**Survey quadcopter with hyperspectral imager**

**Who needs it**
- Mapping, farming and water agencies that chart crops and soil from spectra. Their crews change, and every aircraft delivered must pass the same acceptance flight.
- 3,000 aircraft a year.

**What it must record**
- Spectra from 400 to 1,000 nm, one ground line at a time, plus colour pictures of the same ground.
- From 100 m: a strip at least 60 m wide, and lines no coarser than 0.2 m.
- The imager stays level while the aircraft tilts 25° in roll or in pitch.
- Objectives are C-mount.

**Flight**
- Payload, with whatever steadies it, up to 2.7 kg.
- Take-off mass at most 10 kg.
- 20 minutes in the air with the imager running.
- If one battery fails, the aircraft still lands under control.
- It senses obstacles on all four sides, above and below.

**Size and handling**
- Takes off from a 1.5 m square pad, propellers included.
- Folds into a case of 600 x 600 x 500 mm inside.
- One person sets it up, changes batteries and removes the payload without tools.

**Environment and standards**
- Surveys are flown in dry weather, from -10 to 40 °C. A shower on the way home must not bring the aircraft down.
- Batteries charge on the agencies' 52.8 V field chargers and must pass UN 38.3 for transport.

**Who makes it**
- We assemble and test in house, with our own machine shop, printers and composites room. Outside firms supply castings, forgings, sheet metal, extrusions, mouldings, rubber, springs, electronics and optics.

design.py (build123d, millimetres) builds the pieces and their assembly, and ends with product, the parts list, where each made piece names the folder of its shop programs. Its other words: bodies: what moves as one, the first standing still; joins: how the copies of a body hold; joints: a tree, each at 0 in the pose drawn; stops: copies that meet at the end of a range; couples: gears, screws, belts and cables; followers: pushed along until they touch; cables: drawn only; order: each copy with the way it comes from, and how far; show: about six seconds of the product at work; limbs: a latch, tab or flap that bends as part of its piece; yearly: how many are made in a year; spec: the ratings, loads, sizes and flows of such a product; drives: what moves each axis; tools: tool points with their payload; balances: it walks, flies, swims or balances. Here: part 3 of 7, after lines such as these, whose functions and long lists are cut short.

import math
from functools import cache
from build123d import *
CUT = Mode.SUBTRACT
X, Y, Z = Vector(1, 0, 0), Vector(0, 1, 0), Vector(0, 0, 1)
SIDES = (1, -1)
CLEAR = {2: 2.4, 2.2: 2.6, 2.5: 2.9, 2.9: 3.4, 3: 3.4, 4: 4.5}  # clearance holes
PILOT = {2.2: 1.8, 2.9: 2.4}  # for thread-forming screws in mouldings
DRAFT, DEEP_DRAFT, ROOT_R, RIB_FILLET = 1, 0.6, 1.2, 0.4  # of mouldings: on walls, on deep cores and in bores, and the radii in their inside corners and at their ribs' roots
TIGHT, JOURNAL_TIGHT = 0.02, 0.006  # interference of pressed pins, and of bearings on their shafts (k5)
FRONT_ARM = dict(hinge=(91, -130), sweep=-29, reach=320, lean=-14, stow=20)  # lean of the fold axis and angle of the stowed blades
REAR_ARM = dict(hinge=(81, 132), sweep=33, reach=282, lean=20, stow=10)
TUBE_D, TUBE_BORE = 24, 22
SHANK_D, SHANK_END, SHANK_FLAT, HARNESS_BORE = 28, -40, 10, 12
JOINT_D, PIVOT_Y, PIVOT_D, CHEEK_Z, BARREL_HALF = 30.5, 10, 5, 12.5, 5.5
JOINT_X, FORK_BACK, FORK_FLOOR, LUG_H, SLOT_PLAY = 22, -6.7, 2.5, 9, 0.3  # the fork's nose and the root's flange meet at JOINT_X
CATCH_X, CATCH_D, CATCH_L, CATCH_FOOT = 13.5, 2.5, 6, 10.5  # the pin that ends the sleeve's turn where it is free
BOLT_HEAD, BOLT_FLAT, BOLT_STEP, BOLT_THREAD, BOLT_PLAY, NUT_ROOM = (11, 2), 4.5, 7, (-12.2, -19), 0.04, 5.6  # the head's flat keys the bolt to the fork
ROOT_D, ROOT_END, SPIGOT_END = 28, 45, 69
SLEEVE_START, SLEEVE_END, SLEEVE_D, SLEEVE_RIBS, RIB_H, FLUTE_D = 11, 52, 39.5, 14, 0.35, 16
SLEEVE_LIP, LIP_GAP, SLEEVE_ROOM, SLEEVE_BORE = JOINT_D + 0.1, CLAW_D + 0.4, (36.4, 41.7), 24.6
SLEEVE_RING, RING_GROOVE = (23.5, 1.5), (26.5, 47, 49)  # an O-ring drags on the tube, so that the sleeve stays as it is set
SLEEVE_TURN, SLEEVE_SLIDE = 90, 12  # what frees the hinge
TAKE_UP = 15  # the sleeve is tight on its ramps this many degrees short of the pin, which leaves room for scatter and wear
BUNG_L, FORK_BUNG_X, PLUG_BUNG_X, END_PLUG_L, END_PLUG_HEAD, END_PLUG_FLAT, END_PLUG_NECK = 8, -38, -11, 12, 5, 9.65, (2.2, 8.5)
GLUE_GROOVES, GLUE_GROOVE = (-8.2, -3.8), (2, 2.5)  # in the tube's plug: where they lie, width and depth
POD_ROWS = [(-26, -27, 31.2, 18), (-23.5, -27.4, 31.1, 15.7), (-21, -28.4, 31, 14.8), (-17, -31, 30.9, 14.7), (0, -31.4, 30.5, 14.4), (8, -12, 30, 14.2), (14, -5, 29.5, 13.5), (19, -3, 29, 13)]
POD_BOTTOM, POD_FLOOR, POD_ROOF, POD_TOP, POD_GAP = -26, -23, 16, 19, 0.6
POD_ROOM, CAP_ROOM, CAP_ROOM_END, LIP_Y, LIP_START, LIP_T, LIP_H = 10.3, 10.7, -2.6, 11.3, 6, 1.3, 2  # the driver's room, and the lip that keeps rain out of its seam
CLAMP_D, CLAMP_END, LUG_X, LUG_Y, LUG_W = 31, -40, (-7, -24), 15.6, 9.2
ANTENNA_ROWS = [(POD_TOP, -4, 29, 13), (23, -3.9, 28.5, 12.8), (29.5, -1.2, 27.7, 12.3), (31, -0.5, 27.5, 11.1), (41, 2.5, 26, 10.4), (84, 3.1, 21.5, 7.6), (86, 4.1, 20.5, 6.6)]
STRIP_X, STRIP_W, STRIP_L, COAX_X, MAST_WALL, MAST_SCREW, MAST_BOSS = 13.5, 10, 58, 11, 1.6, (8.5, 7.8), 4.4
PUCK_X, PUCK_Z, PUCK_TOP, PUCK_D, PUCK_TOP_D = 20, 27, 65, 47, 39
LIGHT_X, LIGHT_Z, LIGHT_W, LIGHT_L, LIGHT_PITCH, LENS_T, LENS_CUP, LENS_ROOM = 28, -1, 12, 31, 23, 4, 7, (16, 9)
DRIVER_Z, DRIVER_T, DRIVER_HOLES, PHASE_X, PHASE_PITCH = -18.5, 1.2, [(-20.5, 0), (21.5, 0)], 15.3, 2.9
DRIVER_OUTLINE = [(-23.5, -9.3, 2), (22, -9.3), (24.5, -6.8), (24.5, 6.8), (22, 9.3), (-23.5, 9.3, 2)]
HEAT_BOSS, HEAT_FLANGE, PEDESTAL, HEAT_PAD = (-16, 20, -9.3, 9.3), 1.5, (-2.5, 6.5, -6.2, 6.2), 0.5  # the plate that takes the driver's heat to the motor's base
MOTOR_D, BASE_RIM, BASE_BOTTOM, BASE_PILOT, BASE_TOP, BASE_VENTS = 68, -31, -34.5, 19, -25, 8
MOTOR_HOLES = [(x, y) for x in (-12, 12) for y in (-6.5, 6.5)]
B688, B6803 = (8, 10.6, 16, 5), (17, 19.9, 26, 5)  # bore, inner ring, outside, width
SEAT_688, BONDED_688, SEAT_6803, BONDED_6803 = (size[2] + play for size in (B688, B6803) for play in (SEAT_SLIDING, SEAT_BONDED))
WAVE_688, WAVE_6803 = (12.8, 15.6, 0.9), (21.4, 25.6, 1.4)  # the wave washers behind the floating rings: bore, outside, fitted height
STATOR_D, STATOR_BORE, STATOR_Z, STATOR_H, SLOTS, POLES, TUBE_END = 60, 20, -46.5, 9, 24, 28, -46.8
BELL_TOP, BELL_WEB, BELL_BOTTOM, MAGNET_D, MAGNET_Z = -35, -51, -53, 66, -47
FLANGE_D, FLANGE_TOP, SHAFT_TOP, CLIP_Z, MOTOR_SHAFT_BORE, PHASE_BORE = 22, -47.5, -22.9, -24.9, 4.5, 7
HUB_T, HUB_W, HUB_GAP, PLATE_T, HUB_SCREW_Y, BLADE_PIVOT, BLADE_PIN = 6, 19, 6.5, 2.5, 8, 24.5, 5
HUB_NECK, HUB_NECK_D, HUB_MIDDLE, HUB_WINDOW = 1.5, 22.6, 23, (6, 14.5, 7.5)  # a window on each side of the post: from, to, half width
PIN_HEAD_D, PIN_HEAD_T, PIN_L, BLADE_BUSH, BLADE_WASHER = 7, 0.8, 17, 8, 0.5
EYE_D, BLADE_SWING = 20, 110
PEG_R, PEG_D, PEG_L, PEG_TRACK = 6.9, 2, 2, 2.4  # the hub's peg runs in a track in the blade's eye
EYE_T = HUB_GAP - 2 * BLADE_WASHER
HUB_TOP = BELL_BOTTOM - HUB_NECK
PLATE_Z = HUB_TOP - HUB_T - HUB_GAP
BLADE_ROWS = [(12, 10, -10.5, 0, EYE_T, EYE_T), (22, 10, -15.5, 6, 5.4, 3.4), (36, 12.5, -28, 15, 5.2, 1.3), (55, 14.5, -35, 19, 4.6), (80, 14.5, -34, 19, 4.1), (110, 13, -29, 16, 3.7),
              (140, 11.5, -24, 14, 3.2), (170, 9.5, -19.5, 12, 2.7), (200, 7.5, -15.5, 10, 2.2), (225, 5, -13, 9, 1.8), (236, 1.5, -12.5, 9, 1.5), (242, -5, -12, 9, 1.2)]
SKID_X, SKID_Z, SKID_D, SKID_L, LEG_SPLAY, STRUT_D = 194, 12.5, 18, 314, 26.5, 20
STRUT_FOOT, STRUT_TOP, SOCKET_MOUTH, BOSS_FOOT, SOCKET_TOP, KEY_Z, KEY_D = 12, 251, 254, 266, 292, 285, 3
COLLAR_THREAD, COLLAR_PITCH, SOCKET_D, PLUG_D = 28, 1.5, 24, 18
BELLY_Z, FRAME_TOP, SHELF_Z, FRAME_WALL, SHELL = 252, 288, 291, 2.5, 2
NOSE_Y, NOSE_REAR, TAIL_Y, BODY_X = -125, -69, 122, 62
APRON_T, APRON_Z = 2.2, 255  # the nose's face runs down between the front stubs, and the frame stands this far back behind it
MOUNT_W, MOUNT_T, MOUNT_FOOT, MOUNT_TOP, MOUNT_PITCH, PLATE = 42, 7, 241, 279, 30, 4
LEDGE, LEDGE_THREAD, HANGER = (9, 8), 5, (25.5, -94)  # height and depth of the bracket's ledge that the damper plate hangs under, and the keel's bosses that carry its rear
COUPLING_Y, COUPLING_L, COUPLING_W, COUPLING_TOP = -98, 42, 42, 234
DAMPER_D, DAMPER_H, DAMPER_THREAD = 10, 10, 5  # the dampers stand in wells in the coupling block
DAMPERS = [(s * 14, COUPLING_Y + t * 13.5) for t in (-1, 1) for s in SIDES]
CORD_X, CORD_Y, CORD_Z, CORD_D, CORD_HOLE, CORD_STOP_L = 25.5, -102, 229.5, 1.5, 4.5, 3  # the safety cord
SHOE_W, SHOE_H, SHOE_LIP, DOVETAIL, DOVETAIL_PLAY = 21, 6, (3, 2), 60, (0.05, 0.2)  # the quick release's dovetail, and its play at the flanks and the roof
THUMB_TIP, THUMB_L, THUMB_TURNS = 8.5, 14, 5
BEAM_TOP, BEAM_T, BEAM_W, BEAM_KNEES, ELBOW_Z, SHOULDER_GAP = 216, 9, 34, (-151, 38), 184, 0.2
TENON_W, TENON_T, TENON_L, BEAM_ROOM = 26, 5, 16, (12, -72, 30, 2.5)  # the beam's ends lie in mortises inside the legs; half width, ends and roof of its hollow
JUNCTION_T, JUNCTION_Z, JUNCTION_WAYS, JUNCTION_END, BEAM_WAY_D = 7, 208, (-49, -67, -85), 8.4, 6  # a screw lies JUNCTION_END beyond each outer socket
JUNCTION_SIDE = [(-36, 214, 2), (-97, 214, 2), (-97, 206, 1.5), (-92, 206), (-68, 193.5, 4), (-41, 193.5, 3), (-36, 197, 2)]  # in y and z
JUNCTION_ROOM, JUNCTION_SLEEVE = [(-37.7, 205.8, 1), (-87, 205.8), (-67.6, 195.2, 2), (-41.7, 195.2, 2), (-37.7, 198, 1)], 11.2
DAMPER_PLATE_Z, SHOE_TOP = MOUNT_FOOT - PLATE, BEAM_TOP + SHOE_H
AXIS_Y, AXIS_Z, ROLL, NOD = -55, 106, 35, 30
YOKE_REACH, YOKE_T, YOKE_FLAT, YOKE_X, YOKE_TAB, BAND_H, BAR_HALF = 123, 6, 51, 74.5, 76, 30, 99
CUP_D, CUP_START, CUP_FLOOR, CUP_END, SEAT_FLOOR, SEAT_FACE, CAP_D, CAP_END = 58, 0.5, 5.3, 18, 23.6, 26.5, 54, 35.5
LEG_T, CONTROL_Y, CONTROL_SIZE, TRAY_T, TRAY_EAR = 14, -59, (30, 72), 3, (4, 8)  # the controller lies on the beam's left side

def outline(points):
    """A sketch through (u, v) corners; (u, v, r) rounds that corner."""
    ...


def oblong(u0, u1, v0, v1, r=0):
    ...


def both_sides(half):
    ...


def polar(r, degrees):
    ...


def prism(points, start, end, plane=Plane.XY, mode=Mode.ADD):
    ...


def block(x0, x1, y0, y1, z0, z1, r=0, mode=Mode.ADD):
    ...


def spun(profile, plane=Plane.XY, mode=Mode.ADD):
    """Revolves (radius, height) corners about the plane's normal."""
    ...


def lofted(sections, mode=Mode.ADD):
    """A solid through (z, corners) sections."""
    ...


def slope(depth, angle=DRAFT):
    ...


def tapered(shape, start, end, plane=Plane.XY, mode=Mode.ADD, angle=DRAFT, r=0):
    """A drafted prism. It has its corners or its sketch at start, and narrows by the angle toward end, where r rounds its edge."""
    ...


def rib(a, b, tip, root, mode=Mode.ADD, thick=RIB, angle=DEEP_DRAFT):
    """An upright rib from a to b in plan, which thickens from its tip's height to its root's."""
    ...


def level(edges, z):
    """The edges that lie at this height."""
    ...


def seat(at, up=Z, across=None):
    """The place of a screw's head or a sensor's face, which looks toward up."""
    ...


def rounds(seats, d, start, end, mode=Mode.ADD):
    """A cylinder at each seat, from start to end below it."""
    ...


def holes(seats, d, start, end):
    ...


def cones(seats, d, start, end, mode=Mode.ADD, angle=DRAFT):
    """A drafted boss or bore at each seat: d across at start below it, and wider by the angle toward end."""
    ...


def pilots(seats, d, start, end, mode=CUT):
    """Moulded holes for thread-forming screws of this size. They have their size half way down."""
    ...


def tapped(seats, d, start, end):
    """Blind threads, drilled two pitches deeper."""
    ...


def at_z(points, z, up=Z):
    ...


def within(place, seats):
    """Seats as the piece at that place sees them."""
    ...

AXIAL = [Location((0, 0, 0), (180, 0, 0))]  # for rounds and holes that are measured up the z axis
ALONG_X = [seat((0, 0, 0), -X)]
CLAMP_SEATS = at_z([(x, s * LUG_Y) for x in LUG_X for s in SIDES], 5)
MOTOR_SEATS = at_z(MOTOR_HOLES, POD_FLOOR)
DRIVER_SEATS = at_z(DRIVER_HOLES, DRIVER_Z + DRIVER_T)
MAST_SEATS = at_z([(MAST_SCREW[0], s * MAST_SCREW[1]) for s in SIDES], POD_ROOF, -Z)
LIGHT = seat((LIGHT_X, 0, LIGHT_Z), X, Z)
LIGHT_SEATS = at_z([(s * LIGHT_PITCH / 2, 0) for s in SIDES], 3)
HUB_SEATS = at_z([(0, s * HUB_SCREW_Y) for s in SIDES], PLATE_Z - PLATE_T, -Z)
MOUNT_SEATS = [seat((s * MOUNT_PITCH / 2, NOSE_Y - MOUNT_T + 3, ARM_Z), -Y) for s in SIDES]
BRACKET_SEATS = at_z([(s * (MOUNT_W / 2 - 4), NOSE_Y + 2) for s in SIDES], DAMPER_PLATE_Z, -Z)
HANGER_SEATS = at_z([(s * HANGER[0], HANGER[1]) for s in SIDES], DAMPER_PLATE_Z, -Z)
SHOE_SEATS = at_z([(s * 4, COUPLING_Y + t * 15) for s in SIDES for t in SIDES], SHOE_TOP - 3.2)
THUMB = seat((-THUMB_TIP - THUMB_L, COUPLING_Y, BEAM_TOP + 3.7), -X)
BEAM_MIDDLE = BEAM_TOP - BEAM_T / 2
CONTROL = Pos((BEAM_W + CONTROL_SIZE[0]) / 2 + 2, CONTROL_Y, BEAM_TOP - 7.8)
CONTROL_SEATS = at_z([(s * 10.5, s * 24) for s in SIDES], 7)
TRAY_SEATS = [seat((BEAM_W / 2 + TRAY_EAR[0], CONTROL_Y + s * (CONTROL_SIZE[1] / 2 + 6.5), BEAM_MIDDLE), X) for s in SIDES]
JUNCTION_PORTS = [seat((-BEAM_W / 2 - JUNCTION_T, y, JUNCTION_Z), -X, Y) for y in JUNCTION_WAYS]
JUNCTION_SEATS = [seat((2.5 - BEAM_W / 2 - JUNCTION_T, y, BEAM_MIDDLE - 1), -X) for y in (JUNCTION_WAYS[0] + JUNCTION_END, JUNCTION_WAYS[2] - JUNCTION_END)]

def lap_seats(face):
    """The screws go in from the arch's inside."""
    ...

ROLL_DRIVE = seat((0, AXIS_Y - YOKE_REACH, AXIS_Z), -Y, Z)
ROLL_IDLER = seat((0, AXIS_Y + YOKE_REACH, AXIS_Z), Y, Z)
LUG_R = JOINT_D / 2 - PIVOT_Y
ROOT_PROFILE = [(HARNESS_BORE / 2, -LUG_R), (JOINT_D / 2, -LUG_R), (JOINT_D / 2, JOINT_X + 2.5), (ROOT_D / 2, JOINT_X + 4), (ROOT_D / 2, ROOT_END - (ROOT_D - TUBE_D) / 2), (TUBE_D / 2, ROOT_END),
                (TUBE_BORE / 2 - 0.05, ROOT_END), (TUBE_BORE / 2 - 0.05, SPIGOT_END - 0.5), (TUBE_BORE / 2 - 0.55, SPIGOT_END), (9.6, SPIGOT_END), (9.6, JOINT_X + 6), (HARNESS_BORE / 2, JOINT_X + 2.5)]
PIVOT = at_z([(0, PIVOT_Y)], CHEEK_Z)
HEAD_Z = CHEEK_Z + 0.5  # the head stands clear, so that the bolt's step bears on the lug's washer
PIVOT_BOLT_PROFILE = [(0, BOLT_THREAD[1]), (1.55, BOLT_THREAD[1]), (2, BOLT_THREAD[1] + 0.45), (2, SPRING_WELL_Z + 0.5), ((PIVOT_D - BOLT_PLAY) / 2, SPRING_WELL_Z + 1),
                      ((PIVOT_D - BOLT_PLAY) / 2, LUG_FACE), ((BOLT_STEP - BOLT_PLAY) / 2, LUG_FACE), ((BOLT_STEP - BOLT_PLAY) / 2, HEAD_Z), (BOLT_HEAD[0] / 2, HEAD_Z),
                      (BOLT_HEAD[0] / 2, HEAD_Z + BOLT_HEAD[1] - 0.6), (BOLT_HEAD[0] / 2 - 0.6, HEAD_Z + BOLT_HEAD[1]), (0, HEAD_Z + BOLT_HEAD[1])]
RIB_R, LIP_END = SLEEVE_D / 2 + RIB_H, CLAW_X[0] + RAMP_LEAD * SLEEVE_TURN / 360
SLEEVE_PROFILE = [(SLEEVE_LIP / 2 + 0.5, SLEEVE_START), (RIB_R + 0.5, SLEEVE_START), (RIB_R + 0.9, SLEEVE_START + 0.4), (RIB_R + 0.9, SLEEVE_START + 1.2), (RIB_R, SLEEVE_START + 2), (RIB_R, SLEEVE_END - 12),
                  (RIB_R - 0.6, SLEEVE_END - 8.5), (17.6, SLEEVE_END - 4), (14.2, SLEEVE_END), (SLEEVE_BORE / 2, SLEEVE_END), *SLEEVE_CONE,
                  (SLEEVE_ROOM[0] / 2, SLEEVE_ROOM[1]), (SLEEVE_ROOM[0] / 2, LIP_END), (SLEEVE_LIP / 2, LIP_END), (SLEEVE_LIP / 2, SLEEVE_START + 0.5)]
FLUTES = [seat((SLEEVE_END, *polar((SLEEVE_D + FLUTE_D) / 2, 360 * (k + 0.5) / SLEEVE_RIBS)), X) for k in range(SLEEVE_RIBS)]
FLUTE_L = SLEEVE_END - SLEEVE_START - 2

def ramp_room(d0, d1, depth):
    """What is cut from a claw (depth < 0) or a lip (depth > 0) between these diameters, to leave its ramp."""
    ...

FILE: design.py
@cache
def make_arm_root():
    with BuildPart() as root:
        spun(ROOT_PROFILE, Plane.YZ)
        prism([(-8, -18), (JOINT_X, -18), (JOINT_X, PIVOT_Y - LUG_R, 2.1), (-8, PIVOT_Y - LUG_R)], -18, 18, mode=CUT)
        with BuildSketch():
            with Locations((-5, PIVOT_Y)):
                Rectangle(10, 14)
            with Locations((0, PIVOT_Y)):
                Circle(LUG_R, mode=CUT)
        extrude(amount=18, both=True, mode=CUT)
        for s in SIDES:
            block(-8, JOINT_X, 0, 18, s * (LUG_H / 2 + 7) - 7, s * (LUG_H / 2 + 7) + 7, mode=CUT)
        holes(PIVOT, PIVOT_D + 0.05, 0, 2 * CHEEK_Z)
    return root.part


@cache
def make_pivot_bolt():
    with BuildPart() as bolt:
        spun(PIVOT_BOLT_PROFILE)
        block(-6, 6, -6, -BOLT_FLAT, HEAD_Z, HEAD_Z + BOLT_HEAD[1], mode=CUT)
    return bolt.part


@cache
def make_lock_sleeve():
    (d, x0, x1), pin = RING_GROOVE, CATCH_D / 2
    corner, (u, v) = -pin / math.tan(math.radians(SLEEVE_TURN - TAKE_UP) / 2), polar(SLEEVE_D, 90 + TAKE_UP)
    lip = [(corner, pin), (corner + u, pin + v), (-SLEEVE_D, pin)]
    with BuildPart() as sleeve:
        spun(SLEEVE_PROFILE, Plane.YZ)
        spun(oblong(TUBE_D / 2, d / 2, x0, x1), Plane.YZ, CUT)
        with BuildSketch(Plane.YZ.offset(SLEEVE_START)) as gaps:  # the claws pass between the two lips
            Circle(LIP_GAP / 2)
            for s in SIDES:
                add(outline([(s * y, s * z) for y, z in lip]), mode=CUT)
            fillet([v for v in gaps.vertices() if min(abs(v.X), abs(v.Y)) > 0.5 and math.hypot(v.X, v.Y) > SLEEVE_LIP / 2], 1.55)
        extrude(amount=LIP_END - SLEEVE_START, mode=CUT)
        add([Rot(turn, 0, 0) * ramp_room(SLEEVE_LIP - 2, LIP_GAP, 2) for turn in (0, 180)], mode=CUT)
        holes(FLUTES, FLUTE_D, 0, FLUTE_L)
    return sleeve.part


def tube(d, bore, length):
    with BuildPart() as part:
        spun(oblong(bore / 2, d / 2, 0, length))
    return part.part


@cache
def make_front_tube():
    return tube(TUBE_D, TUBE_BORE, FRONT_ARM["reach"] - ROOT_END)


@cache
def make_rear_tube():
    return tube(TUBE_D, TUBE_BORE, REAR_ARM["reach"] - ROOT_END)


@cache
def make_tube_plug():  # its flats key the motor mount to the tube, and its neck keeps the mount from sliding off
    (neck, depth), (wide, deep), r, bore = END_PLUG_NECK, GLUE_GROOVE, TUBE_BORE / 2 - 0.15, HARNESS_BORE / 2
    with BuildPart() as plug:
        spun([(0, -END_PLUG_L), (r - 0.75, -END_PLUG_L), (r, 1 - END_PLUG_L), (r, 0), (TUBE_D / 2, 0), (TUBE_D / 2, END_PLUG_HEAD), (0, END_PLUG_HEAD)], Plane.YZ)
        for x in GLUE_GROOVES:
            spun([(r, x - wide / 2), (r - deep, x - wide / 2 + 0.3), (r - deep, x + wide / 2 - 0.3), (r, x + wide / 2)], Plane.YZ, CUT)
        for s in SIDES:
            flat = [(END_PLUG_FLAT - slope(z, DEEP_DRAFT), z) for z in (-TUBE_D, 0, TUBE_D)]
            prism([(s * y, z) for y, z in (*flat, (TUBE_D, TUBE_D), (TUBE_D, -TUBE_D))], 0, END_PLUG_HEAD, Plane.YZ, CUT)
            block(0, neck, -TUBE_D, TUBE_D, *sorted((s * depth, s * TUBE_D)), mode=CUT)
        spun([(0, -END_PLUG_L), (bore + 1, -END_PLUG_L), (bore, 1 - END_PLUG_L), (bore - slope(END_PLUG_L - 3, DEEP_DRAFT), -2), (7.6, END_PLUG_HEAD), (0, END_PLUG_HEAD)], Plane.YZ, CUT)
    return plug.part


def pod_section(z, x0, x1, half, inset=0):
    x0, x1, half = x0 + inset, x1 - inset, half - inset
    return z, [(x0, -half, half * 0.45), (x1 - half * 0.6, -half, half * 0.4), (x1, -half * 0.6, half * 0.2), (x1, half * 0.6, half * 0.2), (x1 - half * 0.6, half, half * 0.4), (x0, half, half * 0.45)]


def pod_seam(shift):
    """All above the seam between mount and cap, seen from the side."""
    return [(-45, shift), (13 + shift, shift), (23 + shift, shift - 21), (40, shift - 21), (40, 25), (-45, 25)]


def pod_room(x0, half, grow=0, r=3):
    front, side, corner = 26 + grow, half + grow, 7.8 + 0.6 * grow
    knee = front - (side - corner) / math.tan(math.radians(30))
    return [(x0, -side, r), (knee, -side), (front, -corner), (front, corner), (knee, side), (x0, side, r)]


def above_seam(shift, play):
    """All above the seam, but for the mount's lip and this much play round it."""
    with BuildPart() as lip:
        tapered(pod_room(LIP_START - play, LIP_Y, LIP_T + play, 0), POD_FLOOR, POD_ROOF, angle=DEEP_DRAFT)
        prism(pod_seam(shift + LIP_H), -25, 25, Plane.XZ, CUT)
    with BuildPart() as above:
        prism(pod_seam(shift), -25, 25, Plane.XZ)
        add(lip.part, mode=CUT)
    return above.part


@cache
def pod_body():
    """Mount and cap as one solid, with the tube's seat."""
    reach = LUG_Y + LUG_W / 2
    with BuildPart() as pod:
        lofted([pod_section(*row) for row in POD_ROWS])
        spun([(0, CLAMP_END), (TUBE_D / 2, CLAMP_END), (CLAMP_D / 2 - 1.5, CLAMP_END + 0.2), (CLAMP_D / 2, CLAMP_END + 2), (CLAMP_D / 2, -3), (13, 4), (0, 4)], Plane.YZ)
        for x in LUG_X:
            tapered(oblong(x - LUG_W / 2, x + LUG_W / 2, -reach, reach, 3), 0, 11.5)
            tapered(centred((LUG_W - 0.6, 2 * reach - 0.6), LUG_W / 2 - 0.5), 0, -11.5, Plane(Pos(x, 0, 0)), r=3.5)
        block(-36, -4, -4.5, 4.5, 13, CLAMP_D / 2 + 0.6, 2)
        block(-33, -9, -2.5, 2.5, CLAMP_D / 2 - 1, 17, 1, CUT)
        holes(ALONG_X, TUBE_D, CLAMP_END - 1, 1)
    return pod.part


def plug_cheeks(end):
    """The cheeks for the flats of the tube's plug, from the seam to the floor or the roof."""
    for s in SIDES:
        tapered(oblong(0.4, END_PLUG_HEAD + 0.3, s * (END_PLUG_FLAT + 0.15), s * 12.6), 0, end, angle=-DEEP_DRAFT)


@cache
def make_motor_mount():
    x0, x1, y0, y1 = HEAT_BOSS
    with BuildPart() as mount:
        add(pod_body())
        lofted([(z, pod_room(end, POD_ROOM, slope(z - POD_FLOOR, DEEP_DRAFT))) for z, end in ((POD_FLOOR, -24.5), (-17, -27.5), (LIP_H + 1, -27.8))], CUT)
        plug_cheeks(POD_FLOOR - 1)
        add(above_seam(-POD_GAP / 2, 0), mode=CUT)
        block(x0 - 0.2, x1 + 0.2, y0 - 0.2, y1 + 0.2, POD_BOTTOM, POD_FLOOR, 2.2, CUT)
        pilots(CLAMP_SEATS, 2.9, 5, 15)
    return mount.part


@cache
def make_driver_plate():  # the motor's screws clamp it to the motor's base, metal to metal, and its flange holds the mount's floor
    top, pilot = POD_FLOOR + HEAT_FLANGE, BASE_TOP + 0.1
    with BuildPart() as plate:
        block(*HEAT_BOSS, POD_BOTTOM, POD_FLOOR, 2)
        prism(DRIVER_OUTLINE, POD_FLOOR, top)
        block(*PEDESTAL, top, DRIVER_Z - HEAT_PAD, 1)
        rounds(DRIVER_SEATS, 4.6, DRIVER_T, DRIVER_Z + DRIVER_T - top)
        for x, y in MOTOR_HOLES:  # room for the screws' heads
            block(x - 3.1, x + 3.1, y - math.copysign(3.1, y), 3 * y, POD_FLOOR, top, 3, CUT)
        holes(AXIAL, BASE_PILOT + 0.05, POD_BOTTOM, pilot)
        block(-3.5, 3.5, -10, 10, POD_BOTTOM, pilot, mode=CUT)
        holes(AXIAL, 13, pilot, CLIP_Z + 1.1)
        holes(AXIAL, B688[0] + 1, pilot, SHAFT_TOP + 0.4)
        holes(MOTOR_SEATS, CLEAR[3], 0, 4)
        holes(at_z([(PHASE_X, 0)], top), PHASE_BORE, 0, 5)
        holes(DRIVER_SEATS, 2, 0, 7)
    return plate.part


def light_window(mode):
    """It lies between the bosses of the light's screws, behind its board."""
    tapered(centred((LIGHT_PITCH - 4.6, 6.6), 0.5), 1, -8, Plane(LIGHT), mode, 2 * DRAFT)


@cache
def make_clamp_cap():
    (neck, depth), boss = END_PLUG_NECK, LIGHT_X - 7.5
    with BuildPart() as cap:
        add(pod_body())
        tapered(pod_room(CAP_ROOM_END, CAP_ROOM), POD_FLOOR, POD_ROOF, mode=CUT, angle=DEEP_DRAFT)
        plug_cheeks(POD_ROOF + 1)
        rib((neck / 2, -CAP_ROOM), (neck / 2, CAP_ROOM), depth + 0.3, POD_ROOF + 1, thick=neck - 0.7)  # it stands in the plug's neck
        add(above_seam(POD_GAP / 2, 0.3), mode=Mode.INTERSECT)
        rib((boss, 0), (LIGHT_X - 1, 0), LIGHT_Z - LIGHT_PITCH / 2 - 2.3, POD_ROOF + 1, thick=4.6)
        holes(CLAMP_SEATS, CLEAR[2.9], 0, 6)
        for s in CLAMP_SEATS:
            tapered(centred((6, 6), 1.5), 0, 10, Plane(s), CUT, -DRAFT)
        prism(oblong(-LIGHT_L / 2 - 0.3, LIGHT_L / 2 + 0.3, -LIGHT_W / 2 - 0.3, LIGHT_W / 2 + 0.3, 3), 0, 5, Plane(LIGHT), CUT)
        light_window(CUT)
        holes([LIGHT * s for s in LIGHT_SEATS], PILOT[2.2], 0, 9.7)
        holes(MAST_SEATS, CLEAR[2.2], 0, 4)
        holes(at_z([(COAX_X - 0.5, 0)], POD_TOP), 4, 0, 4)
    return cap.part


@cache
def make_light_lens():
    with BuildPart() as lens:
        tapered(centred((LIGHT_L, LIGHT_W), 3), 1, 1 + LENS_T)
        tapered(centred(LENS_ROOM, 2), 1, 3.2, mode=CUT, angle=3 * DRAFT)
        holes(LIGHT_SEATS, CLEAR[2.2], 0, 2)
        holes(LIGHT_SEATS, 4.6, -2, 0)
        holes(at_z([(s * (LENS_CUP / 2 + 0.5), 0) for s in SIDES], 1 + LENS_T), LENS_CUP, 0, 0.5)
    return lens.part


def mast_bosses(top):
    """They stand against the side walls."""
    (x, y), r = MAST_SCREW, MAST_BOSS / 2
    for s in SIDES:
        tapered(oblong(x - r, x + r, s * (y - r), s * 2 * y, r - 0.2), POD_TOP, top, mode=CUT, angle=-DEEP_DRAFT)


@cache
def make_antenna_cover():
    top, x = ANTENNA_ROWS[-2][0], STRIP_X + 0.5 + 0.6
    with BuildPart() as room:
        lofted([pod_section(*row, inset=MAST_WALL) for row in ANTENNA_ROWS[:-1]])
        for s in SIDES:  # the board is glued to two ribs
            rib((x, s * (STRIP_W / 2 - 1.8)), (x, s * 15), POD_TOP, top, CUT, 1.2)
            fillet(room.edges(Select.NEW).filter_by_position(Axis.Z, POD_TOP + 0.1, top - 0.1), RIB_FILLET)
        mast_bosses(top)
    with BuildPart() as cover:
        lofted([pod_section(*row) for row in ANTENNA_ROWS])
        add(room.part, mode=CUT)
        pilots(MAST_SEATS, 2.2, POD_TOP - POD_ROOF, 11)
    return cover.part


@cache
def make_puck_base():
    (_, x0, x1, half), r, floor = POD_ROWS[-1], PUCK_D / 2, PUCK_Z + 2
    with BuildPart() as room:
        lofted([pod_section(*POD_ROWS[-1], inset=SHELL), pod_section(PUCK_Z, 0, x1 - 0.2, half - 0.2, SHELL)])
        fillet(level(room.edges(), PUCK_Z), SHELL / 2)
        mast_bosses(PUCK_Z)
    with BuildPart() as base:
        lofted([pod_section(POD_TOP, x0, x1, half), pod_section(PUCK_Z, 0, 31, 13.6)])
        spun([(0, PUCK_Z - 1), (r - 2, PUCK_Z - 1), (r, PUCK_Z - 0.2), (r, PUCK_Z + 1), (r - 1.9, PUCK_Z + 1, 0.3), (r - 2.2, floor + 2), (r - 3.7, floor + 2), (r - 3.9, floor - 0.5, 0.6),
              (17.9, floor - 0.5, 0.6), (17.7, floor + 2), (16.3, floor + 2), (16.3, floor, 0.3), (0, floor)], Plane(Pos(PUCK_X, 0, 0)))
        fillet(level(base.edges(Select.NEW), PUCK_Z - 1).filter_by_position(Axis.X, COAX_X, x1 + 3), RIB_FILLET)
        add(room.part, mode=CUT)
        holes(MAST_SEATS, PILOT[2.2], 0, 11)
        holes(at_z([(COAX_X - 0.5, 0)], floor), 5, 0, 3)
    return base.part


@cache
def make_puck_dome():
    low, high = PUCK_D / 2, PUCK_TOP_D / 2
    with BuildPart() as dome:
        spun([(low, PUCK_Z + 1), (high, PUCK_TOP, 2.5), (0, PUCK_TOP + 0.5), (0, PUCK_TOP - 1.1), (high - 1.5, PUCK_TOP - 1.6, ROOT_R), (low - 1.6, PUCK_Z + 1)])
    return dome.part


# Lift motor and propeller. The lower bearing takes the thrust and locates the shaft; the upper one floats on a wave washer.
BASE_BORE, SPRING_FLOOR = 13, BASE_TOP - B688[3] - WAVE_688[2]
BASE_PROFILE = [(B688[2] / 2 + 0.3, BASE_TOP), (BASE_PILOT / 2 - 0.3, BASE_TOP), (BASE_PILOT / 2, BASE_TOP - 0.3), (BASE_PILOT / 2, POD_BOTTOM), (22, POD_BOTTOM), (MOTOR_D / 2 - 1, BASE_RIM + 1), (MOTOR_D / 2, BASE_RIM), (MOTOR_D / 2, BASE_BOTTOM),
                (STATOR_BORE / 2 + 1.5, BASE_BOTTOM), (STATOR_BORE / 2 + 1.5, STATOR_Z + STATOR_H), (STATOR_BORE / 2 - 0.02, STATOR_Z + STATOR_H), (STATOR_BORE / 2 - 0.02, TUBE_END + 0.4), (STATOR_BORE / 2 - 0.42, TUBE_END),
                (B688[2] / 2 + 0.3, TUBE_END), (BONDED_688 / 2, TUBE_END + 0.3), (BONDED_688 / 2, TUBE_END + B688[3]), (BASE_BORE / 2, TUBE_END + B688[3]), (BASE_BORE / 2, SPRING_FLOOR), (SEAT_688 / 2, SPRING_FLOOR), (SEAT_688 / 2, BASE_TOP - 0.3)]
BELL_PROFILE = [(B688[0] / 2 + 0.02, BELL_BOTTOM), (MOTOR_D / 2 - 2, BELL_BOTTOM), (MOTOR_D / 2 - 0.5, BELL_BOTTOM + 1.5), (MOTOR_D / 2 - 0.5, MAGNET_Z - 1.5), (MOTOR_D / 2, MAGNET_Z - 1.5), (MOTOR_D / 2, BELL_TOP), (MAGNET_D / 2 + 0.32, BELL_TOP),
                (MAGNET_D / 2 + 0.02, BELL_TOP - 0.3), (MAGNET_D / 2 + 0.02, MAGNET_Z), (MAGNET_D / 2 - 1, MAGNET_Z), (MAGNET_D / 2 - 1, BELL_WEB), (B688[0] / 2 + 0.02, BELL_WEB)]
CLIP_GROOVE = (6, CLIP_Z - 0.05, CLIP_Z + 0.75)
BELL_SEAMS = [(MOTOR_D - 1.8, BELL_WEB + 0.7, BELL_WEB + 1.3), *[(MOTOR_D - 0.6, z, z + 0.6) for z in (MAGNET_Z + 0.4, MAGNET_Z + 2.4)]]
JOURNAL_RELIEF = (B688[0] - 0.2, TUBE_END + B688[3] + 0.3, BASE_TOP - B688[3] - 0.3)
MOTOR_JOURNAL, HOLLOW_END = (B688[0] + JOURNAL_TIGHT) / 2, CLIP_Z - 3
SHAFT_PROFILE = [(MOTOR_SHAFT_BORE / 2, BELL_BOTTOM - 2), (3.5, BELL_BOTTOM - 2), (4, BELL_BOTTOM - 1.5), (4, BELL_WEB), (FLANGE_D / 2, BELL_WEB), (FLANGE_D / 2, FLANGE_TOP), (5, FLANGE_TOP), (5, TUBE_END), (MOTOR_JOURNAL, TUBE_END),
                 (MOTOR_JOURNAL, SHAFT_TOP - 0.3), (3.7, SHAFT_TOP), (0, SHAFT_TOP), (0, HOLLOW_END), (MOTOR_SHAFT_BORE / 2, HOLLOW_END - 0.3 * MOTOR_SHAFT_BORE)]
PHASE_HOLE = at_z([(PHASE_X, 0)], POD_BOTTOM)


def sectors(count, first, inner, outer, spoke, r, z0, z1):
    """Air windows between spokes, the first of which lies at the angle first."""
    with BuildSketch(Plane.XY.offset(z0)) as windows:
        Circle(outer)
        Circle(inner, mode=CUT)
        with PolarLocations(outer / 2 + 2, count, first):
            Rectangle(outer, spoke, mode=CUT)
        fillet(windows.vertices(), r)
    extrude(windows.sketch, amount=z1 - z0, mode=CUT)


@cache
def make_motor_base():
    with BuildPart() as base:
        spun(BASE_PROFILE)
        sectors(BASE_VENTS, 180 / BASE_VENTS, 20, MOTOR_D / 2 - 2.5, 2.5, 2.2, BASE_BOTTOM, POD_BOTTOM)
        holes(MOTOR_SEATS, 3, 0, POD_FLOOR - BASE_BOTTOM)
        holes(PHASE_HOLE, PHASE_BORE, 0, POD_BOTTOM - BASE_BOTTOM)
    return base.part


@cache
def make_motor_bell():
    with BuildPart() as bell:
        spun(BELL_PROFILE)
        for d, z0, z1 in BELL_SEAMS:
            spun(oblong(d / 2, MOTOR_D / 2, z0, z1), mode=CUT)
        sectors(6, 0, 15, 28, 5, 2.2, BELL_BOTTOM, BELL_WEB)
        holes(HUB_SEATS, CLEAR[3], 0, BELL_WEB - PLATE_Z + PLATE_T)
    return bell.part


@cache
def make_motor_shaft():
    with BuildPart() as shaft:
        spun(SHAFT_PROFILE)
        for d, z0, z1 in (CLIP_GROOVE, JOURNAL_RELIEF):
            spun(oblong(d / 2, 5, z0, z1), mode=CUT)
        holes(HUB_SEATS, 3, 0, FLANGE_TOP - PLATE_Z + PLATE_T)
    return shaft.part


@cache
def make_stator_core():
    with BuildPart() as core:
        with BuildSketch(Plane.XY.offset(STATOR_Z)):
            Circle(STATOR_D / 2)
            Circle(STATOR_D / 2 - 1.2, mode=CUT)
            with PolarLocations(STATOR_D / 2, SLOTS, 180 / SLOTS):
                Rectangle(4, 1.5, mode=CUT)
            with PolarLocations(24.5, SLOTS):
                Rectangle(9.4, 2.4)
            Circle(20.5)
            Circle(18, mode=CUT)
            with PolarLocations(15, 3, 60):
                Rectangle(8, 3)
            Circle(STATOR_BORE / 2 + 1.5)
            Circle(STATOR_BORE / 2, mode=CUT)
        extrude(amount=STATOR_H)
    return core.part


@cache
def make_stator_winding():
    with BuildPart() as coils:
        spun(oblong(19, 21.5, STATOR_Z + STATOR_H + 0.6, STATOR_Z + STATOR_H + 1.8))  # the ring of phase links
        with Locations((0, 0, STATOR_Z + STATOR_H / 2)), PolarLocations(24.7, SLOTS):
            Box(7.6, 5, STATOR_H + 4)
            Box(7.6, 2.4, STATOR_H, mode=CUT)
    return coils.part


@cache
def make_magnet_ring():
    with BuildPart() as ring:
        with BuildSketch(Plane.XY.offset(MAGNET_Z)):
            Circle(MAGNET_D / 2)
            Circle(STATOR_D / 2 + 0.35, mode=CUT)
            with PolarLocations(STATOR_D / 2 + 0.5, POLES):
                Rectangle(3, 1.2, mode=CUT)
        extrude(amount=STATOR_H + 1)
    return ring.part

def hub_plan(z):
    """A lozenge, tangent to the round at each pin and to a larger one in the middle."""
    with BuildSketch(Plane.XY.offset(z)) as plan:
        lean = math.degrees(math.asin((HUB_MIDDLE - HUB_W) / 2 / BLADE_PIVOT))
        (u, v), (a, b) = polar(HUB_MIDDLE / 2, 90 - lean), polar(HUB_W / 2, 90 - lean)
        with BuildLine():
            for s in SIDES:
                ThreePointArc((s * (BLADE_PIVOT + a), b), (s * (BLADE_PIVOT + HUB_W / 2), 0), (s * (BLADE_PIVOT + a), -b))
                ThreePointArc((-u, s * v), (0, s * HUB_MIDDLE / 2), (u, s * v))
                for t in SIDES:
                    Line((s * u, t * v), (s * (BLADE_PIVOT + a), t * b))
        make_face()
    return plan.sketch


BLADE_PINS = at_z([(s * BLADE_PIVOT, 0) for s in SIDES], HUB_TOP)
PIN_SEAT = PIN_HEAD_T + 0.1
BLADE_PIN_PROFILE = [(0, -PIN_L), (BLADE_PIN / 2 - 0.4, -PIN_L), (BLADE_PIN / 2, 0.4 - PIN_L), (BLADE_PIN / 2, -PIN_SEAT), (PIN_HEAD_D / 2, -PIN_SEAT), (PIN_HEAD_D / 2, PIN_HEAD_T - PIN_SEAT), (0, PIN_HEAD_T - PIN_SEAT)]
PIN_CLIP_Z = -HUB_T - HUB_GAP - PLATE_T - 0.75
PIN_GROOVE = (4, PIN_CLIP_Z - 0.05, PIN_CLIP_Z + 0.75)
BLADE_BUSH_PROFILE = [(BLADE_PIN / 2 + 0.05, -EYE_T / 2), (BLADE_BUSH / 2 - 0.3, -EYE_T / 2), (BLADE_BUSH / 2, 0.3 - EYE_T / 2), (BLADE_BUSH / 2, EYE_T / 2), (BLADE_PIN / 2 + 0.05, EYE_T / 2)]


@cache
def make_blade_pin():  # with its clip it keeps the propeller together when that is taken off
    with BuildPart() as pin:
        spun(BLADE_PIN_PROFILE)
        d, z0, z1 = PIN_GROOVE
        spun(oblong(d / 2, BLADE_PIN, z0, z1), mode=CUT)
    return pin.part


@cache
def make_blade_bush():
    with BuildPart() as bush:
        spun(BLADE_BUSH_PROFILE)
    return bush.part


@cache
def make_propeller_hub():
    with BuildPart() as hub:
        extrude(hub_plan(HUB_TOP - HUB_T), amount=HUB_T)
        rounds(AXIAL, HUB_NECK_D, HUB_TOP, BELL_BOTTOM)
        block(-5.5, 5.5, -11.3, 11.3, PLATE_Z, HUB_TOP - HUB_T, 5)
        rounds(at_z([(s * (BLADE_PIVOT - PEG_R), 0) for s in SIDES], HUB_TOP), PEG_D, HUB_T, HUB_T + PEG_L)
        holes(AXIAL, B688[0] + 0.05, PLATE_Z, BELL_BOTTOM)
        holes(BLADE_PINS, BLADE_PIN - TIGHT, 0, HUB_T)
        holes(BLADE_PINS, PIN_HEAD_D + 0.5, 0, PIN_SEAT)
        holes(HUB_SEATS, CLEAR[3], 0, BELL_BOTTOM - PLATE_Z + PLATE_T)
    return hub.part


@cache
def make_blade_plate():
    inner, outer, half = HUB_WINDOW
    with BuildPart() as plate:
        extrude(hub_plan(PLATE_Z - PLATE_T), amount=PLATE_T)
        for s in SIDES:
            block(s * inner, s * outer, -half, half, PLATE_Z - PLATE_T, PLATE_Z, 1.5, CUT)
        holes(BLADE_PINS, BLADE_PIN + 0.05, 0, PIN_L)
        holes(HUB_SEATS, CLEAR[3], 0, PLATE_T)
    return plate.part


def aerofoil(x, lead, trail, angle, thick, edge=0.9):
    """A section with a narrow land at each edge, the leading edge toward +y."""
    slope, land = math.tan(math.radians(angle)), edge / 2
    rise = min(x / BLADE_ROWS[2][0], 1) * 0.3  # the root is symmetric, the blade cambered
    spots = [(lead + (trail - lead) * c, (thick - 2 * land) * t) for c, t in ((0, 0), (0.08, 0.62), (0.3, 1), (0.55, 0.84), (0.8, 0.44), (1, 0))]
    with BuildSketch(Plane.YZ.offset(x)) as section:
        with BuildLine():
            upper = Spline([(y, y * slope + land + t * (0.5 + rise)) for y, t in spots])
            lower = Spline([(y, y * slope - land - t * (0.5 - rise)) for y, t in spots])
            Line(upper @ 0, lower @ 0)
            Line(upper @ 1, lower @ 1)
        make_face()
    return section.sketch


@cache
def make_blade_ccw():
    neck, lead, trail, *_ = BLADE_ROWS[0]
    swing = BLADE_SWING - math.degrees((PEG_TRACK - PEG_D) / 2 / PEG_R)
    with BuildPart() as blade:
        with BuildSketch():
            Circle(EYE_D / 2)
            Polygon((0, -EYE_D / 2), (neck, trail), (neck, lead), (0, EYE_D / 2), align=None)
        extrude(amount=EYE_T / 2, both=True)
        loft([aerofoil(*row) for row in BLADE_ROWS])  # the shank starts at the eye's full section, so there is no step
        holes(AXIAL, BLADE_BUSH + 0.1, -3, 3)
        with BuildSketch(Plane.XY.offset(EYE_T / 2)):
            with BuildLine(mode=Mode.PRIVATE) as arc:
                CenterArc((0, 0), PEG_R, 180 - swing, 2 * swing)
            SlotArc(arc.edge(), PEG_TRACK)
        extrude(amount=BLADE_WASHER - PEG_L - 0.3, mode=CUT)
    return blade.part


@cache
def make_blade_cw():
    with BuildPart() as blade:
        add(make_blade_ccw())
        mirror(about=Plane.XZ, mode=Mode.REPLACE)
    return blade.part


# Legs
SOCKET_PROFILE = [(PLUG_D / 2 + 0.55, SOCKET_MOUTH), (COLLAR_THREAD / 2 - 1, SOCKET_MOUTH), (COLLAR_THREAD / 2, SOCKET_MOUTH + 1), (COLLAR_THREAD / 2, BOSS_FOOT), (SOCKET_D / 2, BOSS_FOOT), (SOCKET_D / 2, SOCKET_TOP - 0.5),
                  (SOCKET_D / 2 - 0.5, SOCKET_TOP), (PLUG_D / 2 + 0.05, SOCKET_TOP), (PLUG_D / 2 + 0.05, SOCKET_MOUTH + 0.5)]
FERRULE_PROFILE = [(7, STRUT_TOP - 22), (STRUT_D / 2 - 1.55, STRUT_TOP - 22), (STRUT_D / 2 - 1.05, STRUT_TOP - 21.5), (STRUT_D / 2 - 1.05, STRUT_TOP), (12.5, STRUT_TOP), (12.5, SOCKET_MOUTH), (PLUG_D / 2, SOCKET_MOUTH),
                   (PLUG_D / 2, KEY_Z + 2.2), (PLUG_D / 2 - 0.8, KEY_Z + 3), (7, KEY_Z + 3)]
COLLAR_FOOT = STRUT_TOP - 12
COLLAR_R, COLLAR_FLUTE, COLLAR_GRIP = 16.5, 6, BOSS_FOOT - 6
COLLAR_CORE, COLLAR_RUN_OUT = 26.2, STRUT_TOP + 2.3  # its bore under the thread, and where the thread ends
COLLAR_PROFILE = [(STRUT_D / 2 + 0.3, COLLAR_FOOT), (12.5, COLLAR_FOOT), (13.5, STRUT_TOP - 5), (COLLAR_R - slope(COLLAR_GRIP - STRUT_TOP + 2), STRUT_TOP - 2), (COLLAR_R, COLLAR_GRIP),
                  (COLLAR_R - slope(4), BOSS_FOOT - 2), (15.8, BOSS_FOOT - 1), (COLLAR_THREAD / 2, BOSS_FOOT - 1), (COLLAR_THREAD / 2, COLLAR_RUN_OUT), (COLLAR_CORE / 2, COLLAR_RUN_OUT), (COLLAR_CORE / 2, STRUT_TOP),
                  (STRUT_D / 2 + 0.3 + slope(STRUT_TOP - COLLAR_FOOT, DEEP_DRAFT), STRUT_TOP)]
COLLAR_FLUTES = at_z([polar(15.9 + COLLAR_FLUTE / 2, 20 * k) for k in range(18)], COLLAR_GRIP)
LEG_KEY = [seat((0, SOCKET_D / 2, KEY_Z), Y)]
SKID_CAP_PROFILE = [(0, 3), (SKID_Z, 3, 2.5), (SKID_Z, -3), (SKID_Z - 0.8, -4), (SKID_Z, -5), (SKID_Z, -6.5), (SKID_Z - 0.8, -7.5), (SKID_Z, -8.5), (SKID_Z, -10), (SKID_D / 2 + 1, -17), (SKID_D / 2 - 0.3, -17), (SKID_D / 2 - 0.3, 0), (0, 0)]


@cache
def make_leg_socket():
    with BuildPart() as socket:
        spun(SOCKET_PROFILE)
        holes(LEG_KEY, KEY_D - TIGHT, 0, SOCKET_D)
    return socket.part


@cache
def make_leg_ferrule():
    with BuildPart() as ferrule:
        spun(FERRULE_PROFILE)
        block(-KEY_D / 2 - 0.05, KEY_D / 2 + 0.05, -10, 10, KEY_Z - 2, KEY_Z + 3, mode=CUT)
    return ferrule.part


@cache
def make_leg_collar():
    with BuildPart() as collar:
        spun(COLLAR_PROFILE)
        cones(COLLAR_FLUTES, COLLAR_FLUTE, 0, COLLAR_GRIP - COLLAR_FOOT, CUT)
    return collar.part


@cache
def make_strut():
    return tube(STRUT_D, STRUT_D - 2, STRUT_TOP - STRUT_FOOT)


@cache
def make_skid():
    return tube(SKID_D, SKID_D - 2, SKID_L)


@cache
def make_skid_tee():
    with BuildPart() as tee:
        spun([(0, -20), (SKID_D / 2 + 1.3, -20), (SKID_D / 2 + 2.6, -12, 10), (SKID_D / 2 + 2.6, 12, 10), (SKID_D / 2 + 1.3, 20), (0, 20)], Plane.XZ)
        spun([(0, 0), (10.5, 0), (STRUT_D / 2 + 2.3, 12, 10), (STRUT_D / 2 + 2.3, 36), (STRUT_D / 2 + 1.3, 38), (0, 38)])
        cones([seat((0, 0, 0), s * Y) for s in SIDES], SKID_D + 0.1, 0, 21, CUT, DEEP_DRAFT)
        cones(AXIAL, STRUT_D + 0.1, STRUT_FOOT, 39, CUT, DEEP_DRAFT)
        cones(AXIAL, STRUT_D - 4, 0, STRUT_FOOT, CUT, 2 * DRAFT)
    return tee.part


@cache
def make_skid_cap():
    with BuildPart() as cap:
        spun(SKID_CAP_PROFILE)
    return cap.part


# Where leads end on the boards, in each board's own axes, the left one of a pair
POWER_ENDS = {"pack": (9.3, 38.6), "front": (26.5, 41), "rear": (26.5, -41), "pack bus": (7, 31), "front bus": (20, 25), "rear bus": (20, -25), "payload": (31.6, 13), "flight": (-8, -50.6), "signals": (8, -50)}
XT60, XT30 = (7.2, 4.2), (5, 2.8)  # the plugs of packs and arms: pitch of the pins, and their height over the board
FLIGHT_ENDS = {"supply": (10, -22.6), "signals": (-8, -21), "processor": (-31.6, -1.5), "radio": (30, 12), "receiver": (30, 0), "inertial": (30, -12), "compass": (18, 21), "service": (-11, 21)}
DRIVER_ENDS = {"plus": (9, 6.3), "minus": (9, -6.3), "bus": (18, -6.3), "light": (18, 6.3), **{phase: (PHASE_X - 1, PHASE_PITCH * k) for k, phase in enumerate("UVW", -1)}}
PACK_ENDS = {"cells plus": (15.5, -15), "cells minus": (15.5, 15), "balance": (16.5, 0), "plus": (-6.5, -12), "minus": (-6.5, 12), "bus": (-10, 0), "gauge": (17, -2)}
GIMBAL_ENDS = {"supply": (11, 10), "junction": (-11.6, 10), "drives": (-5.3, -32), "encoders": (9.3, -32.6)}
IMAGER_ENDS, ENCODER_END, FEED_U = {"supply": (0, -12), "computer": (20, -12), "fan": (20, 13)}, (-21.5, 0), -20

# Payload mount
DAMPER_TOPS, DAMPER_FEET = at_z(DAMPERS, MOUNT_FOOT), at_z(DAMPERS, DAMPER_PLATE_Z - DAMPER_H)
CORD_SEATS, CORD_WAY = at_z([(s * CORD_X, CORD_Y) for s in SIDES], MOUNT_FOOT), [seat((s * COUPLING_W / 2, CORD_Y, CORD_Z), s * X) for s in SIDES]
COUPLING_ENDS, COUPLING_FOOT = (COUPLING_Y - COUPLING_L / 2, COUPLING_Y + COUPLING_L / 2), BEAM_TOP + 0.4


def dovetail(z, play=0):
    """Half the dovetail's width at this height."""
    return SHOE_W / 2 + play - (SHOE_TOP - z) / math.tan(math.radians(DOVETAIL))


@cache
def make_mount_bracket():
    face, (high, deep) = MOUNT_T - NOSE_Y, LEDGE
    with BuildPart() as bracket:
        prism(oblong(-MOUNT_W / 2, MOUNT_W / 2, MOUNT_FOOT, MOUNT_TOP, 1.5), -NOSE_Y, face, Plane.XZ)
        prism(oblong(-MOUNT_W / 2, MOUNT_W / 2, MOUNT_FOOT, MOUNT_FOOT + high, 1.5), -NOSE_Y - deep, -NOSE_Y, Plane.XZ)
        rounds(MOUNT_SEATS, 7, MOUNT_T - 3, MOUNT_T - 3 + APRON_T)  # spigots pass the nose's apron and bear on the frame's inserts
        prism(oblong(-18.5, 18.5, 260, MOUNT_TOP + 3, 2.2), face - 3, face, Plane.XZ, CUT)
        prism(oblong(-15.5, 15.5, 245, 254, 2.2), face - 4, face, Plane.XZ, CUT)
        holes(MOUNT_SEATS, CLEAR[3], 0, MOUNT_T)
        tapped(BRACKET_SEATS, 3, PLATE, PLATE + LEDGE_THREAD)
    return bracket.part


@cache
def make_damper_plate():
    (x, y), half = HANGER, MOUNT_W / 2
    with BuildPart() as plate:
        prism(both_sides([(half, NOSE_Y - 2, 1.5), (half, CORD_Y - 9, 3), (x + 4.5, CORD_Y - 2, 3), (x + 4.5, y + 3, 3), (half, y + 9, 3), (half, COUPLING_ENDS[1], 3)]), DAMPER_PLATE_Z, MOUNT_FOOT)
        holes(DAMPER_TOPS + BRACKET_SEATS + HANGER_SEATS, CLEAR[3], 0, PLATE)
        holes(CORD_SEATS, CORD_D + 1, 0, PLATE)
    return plate.part


@cache
def make_coupling_block():
    (front, rear), (side, roof), half = COUPLING_ENDS, DOVETAIL_PLAY, COUPLING_W / 2
    with BuildPart() as coupling:
        block(-half, half, front, rear, COUPLING_FOOT, COUPLING_TOP, 3)
        land = COUPLING_FOOT + 0.6
        prism(both_sides([(dovetail(land, side), COUPLING_FOOT), (dovetail(land, side), land), (dovetail(SHOE_TOP + roof, side), SHOE_TOP + roof)]), -rear, -front, Plane.XZ, CUT)
        holes(DAMPER_FEET, DAMPER_D + 2, -DAMPER_H, 0)
        holes(DAMPER_FEET, 3, 0, COUPLING_TOP - COUPLING_FOOT)
        holes([THUMB], 3, 0, THUMB_L + 1)
        holes(CORD_WAY[:1], CORD_HOLE, 0, COUPLING_W)
    return coupling.part


@cache
def make_coupling_shoe():
    (front, rear), (long, high), land = COUPLING_ENDS, SHOE_LIP, SHOE_TOP - 0.8
    with BuildPart() as shoe:
        prism(both_sides([(dovetail(BEAM_TOP), BEAM_TOP), (dovetail(land), land), (dovetail(land), SHOE_TOP + high)]), -rear - long, -front, Plane.XZ)
        block(-SHOE_W, SHOE_W, front, rear, SHOE_TOP, SHOE_TOP + high, mode=CUT)  # the lip that is left stops it at the block's rear face
        block(-SHOE_W, -THUMB_TIP, COUPLING_Y - 3.5, COUPLING_Y + 3.5, BEAM_TOP, SHOE_TOP, 1.6, CUT)  # the thumb screw's notch
        holes(SHOE_SEATS, CLEAR[3], 0, SHOE_H)
        holes(SHOE_SEATS, 6, -SHOE_H, 0)
    return shoe.part


@cache
def make_junction_block():
    face, back, floor = -BEAM_W / 2 - JUNCTION_T, -BEAM_W / 2, BEAM_TOP - BEAM_T + 0.5
    leads = oblong(JUNCTION_WAYS[2] - 5, JUNCTION_WAYS[0] + 5, floor, 212.6, 1.5)
    with BuildPart() as room:  # it is hollow from behind, but for a sleeve round each socket
        for pocket in (JUNCTION_ROOM, oblong(JUNCTION_WAYS[2], JUNCTION_WAYS[0], floor + 0.1, 212.4)):
            tapered(pocket, back, face + SHELL, Plane.YZ)
        cones(JUNCTION_PORTS, JUNCTION_SLEEVE, JUNCTION_T, 0, CUT)
        tapered(leads, back, back - 2.5, Plane.YZ)
    with BuildPart() as junction:
        tapered(JUNCTION_SIDE, back, face, Plane.YZ)
        add(room.part, mode=CUT)
        cones(JUNCTION_PORTS, 8.2, 0, JUNCTION_T, CUT, DEEP_DRAFT)
        holes(JUNCTION_SEATS, CLEAR[2.5], 0, JUNCTION_T)
        holes(JUNCTION_SEATS, 5, -3, 0)
    return junction.part


@cache
def make_controller_tray():
    (w, l), (thick, long) = (size / 2 for size in CONTROL_SIZE), TRAY_EAR
    with BuildPart() as tray:
        block(-w - 2, w + 2, -l - 2, l + 2, -TRAY_T, 0, 3)
        block(-w - 2, thick - w - 2, -l - 2.3 - long, l + 2.3 + long, -TRAY_T, 7, 1)
        block(-w - 3, 0, -l - 2.3, l + 2.3, 0, 7, mode=CUT)
        with BuildSketch() as room:
            add(outline(oblong(0.6 - w, w - 0.6, 0.6 - l, l - 0.6)))
            for x, y in spots(CONTROL_SEATS):  # a land at each screw
                add(outline(oblong(x - math.copysign(3.3, x), 2 * x, y - 3.3, y + 3.3)), mode=CUT)
            fillet(room.vertices(), 2.1)
        extrude(amount=-1.5, mode=CUT)
        holes(CONTROL_SEATS, 2.5, 0, 7 + TRAY_T)
        holes(within(CONTROL, TRAY_SEATS), CLEAR[2.5], 0, thick)
    return tray.part


def lid_notches(mode):
    """Each socket's mouth lies in an open notch."""
    w, l = CONTROL_SIZE[0] / 2, CONTROL_SIZE[1] / 2
    sides = [oblong(x, math.copysign(w + 2.3, x), y - half, y + half) for (x, y), half in ((GIMBAL_ENDS["supply"], 8.5), (GIMBAL_ENDS["junction"], 4))]
    for notch in (oblong(1 - w, w - 1, -l - 2.3, -l), *sides):
        tapered(notch, 5, 0, mode=mode, angle=-3 * DRAFT)


@cache
def make_controller_lid():
    w, l = CONTROL_SIZE[0] / 2, CONTROL_SIZE[1] / 2
    with BuildPart() as lid:
        tapered(oblong(-w - 2, w + 2, -l - 2, l + 2, 3), 0, 8)
        tapered(oblong(-w - 0.5, w + 0.5, -l - 0.5, l + 0.5, 1.5), 0, 6.6, mode=CUT, r=0.7)
        cones(CONTROL_SEATS, 6.5, 5.4, -0.5, angle=2 * DRAFT)
        holes(CONTROL_SEATS, CLEAR[2.5], 0, 7)
        holes(CONTROL_SEATS, 5.2, -2, 0)
        lid_notches(CUT)
    return lid.part


# Gimbal
LEG_FACES = (AXIS_Y - YOKE_REACH - SEAT_FACE, AXIS_Y + YOKE_REACH + CUP_START + LEG_T)
LAP_SEATS = [*[ROLL_DRIVE * s for s in lap_seats(SEAT_FACE)], *[ROLL_IDLER * s for s in lap_seats(CUP_START + LEG_T)]]
BEAM_WAY, BEAM_WALL = [seat((s * BEAM_W / 2, JUNCTION_WAYS[0], BEAM_MIDDLE - 0.3), s * X) for s in SIDES], BEAM_W / 2 - BEAM_ROOM[0]
GUIDE_ENDS = (14, 37)
GUIDE_SEATS, GUIDE_WAY = at_z([(31, 6), (31, -6), (18, 0)], SEAT_FACE), (11.5, CUP_END - 4)


@cache
def make_gimbal_beam():
    (front, rear), (k0, k1), (half, y0, y1, roof) = LEG_FACES, BEAM_KNEES, BEAM_ROOM
    under, elbow, tip = BEAM_TOP - BEAM_T, ELBOW_Z + SHOULDER_GAP, ELBOW_Z - TENON_L  # the shoulders stand clear, so that only the tenons' cheeks bear
    end = lambda y, s: [(y + s * LEG_T, elbow + 1, 5), (y + s * LEG_T, tip), (y + s * (LEG_T - TENON_T), tip), (y + s * (LEG_T - TENON_T), elbow), (y, elbow), (y, elbow + 1)]
    with BuildPart() as beam:
        prism([*end(front, 1), (k0, BEAM_TOP), (k1, BEAM_TOP), *reversed(end(rear, -1)), (k1 - 3, under, 5), (k0 + 3, under, 5)], -BEAM_W / 2, BEAM_W / 2, Plane.YZ)
        for s in SIDES:
            block(s * TENON_W / 2, s * BEAM_W, front, rear, tip, elbow, mode=CUT)
        holes(LAP_SEATS, CLEAR[3], 0, TENON_T)
        holes(SHOE_SEATS, 3, 0, SHOE_H + BEAM_T)
        for ends in ((y0, y1), (k0 + 6, COUPLING_ENDS[0] - 1)):
            block(-half, half, *ends, under, BEAM_TOP - roof, 4.2, CUT)
        holes(BEAM_WAY[:1], BEAM_WAY_D, 0, BEAM_W)
        tapped(JUNCTION_SEATS, 2.5, JUNCTION_T - 2.5, JUNCTION_T + 4)
        tapped(TRAY_SEATS, 2.5, TRAY_EAR[0], TRAY_EAR[0] + 6.5)
    return beam.part


def lead_slot(inset, start, mode=Mode.ADD):
    """The leads' way through a drive's end plate."""
    block(14.5 + inset, 19.8 - inset, inset - 5, 5 - inset, start, SEAT_FACE, 2.1 - inset, mode)
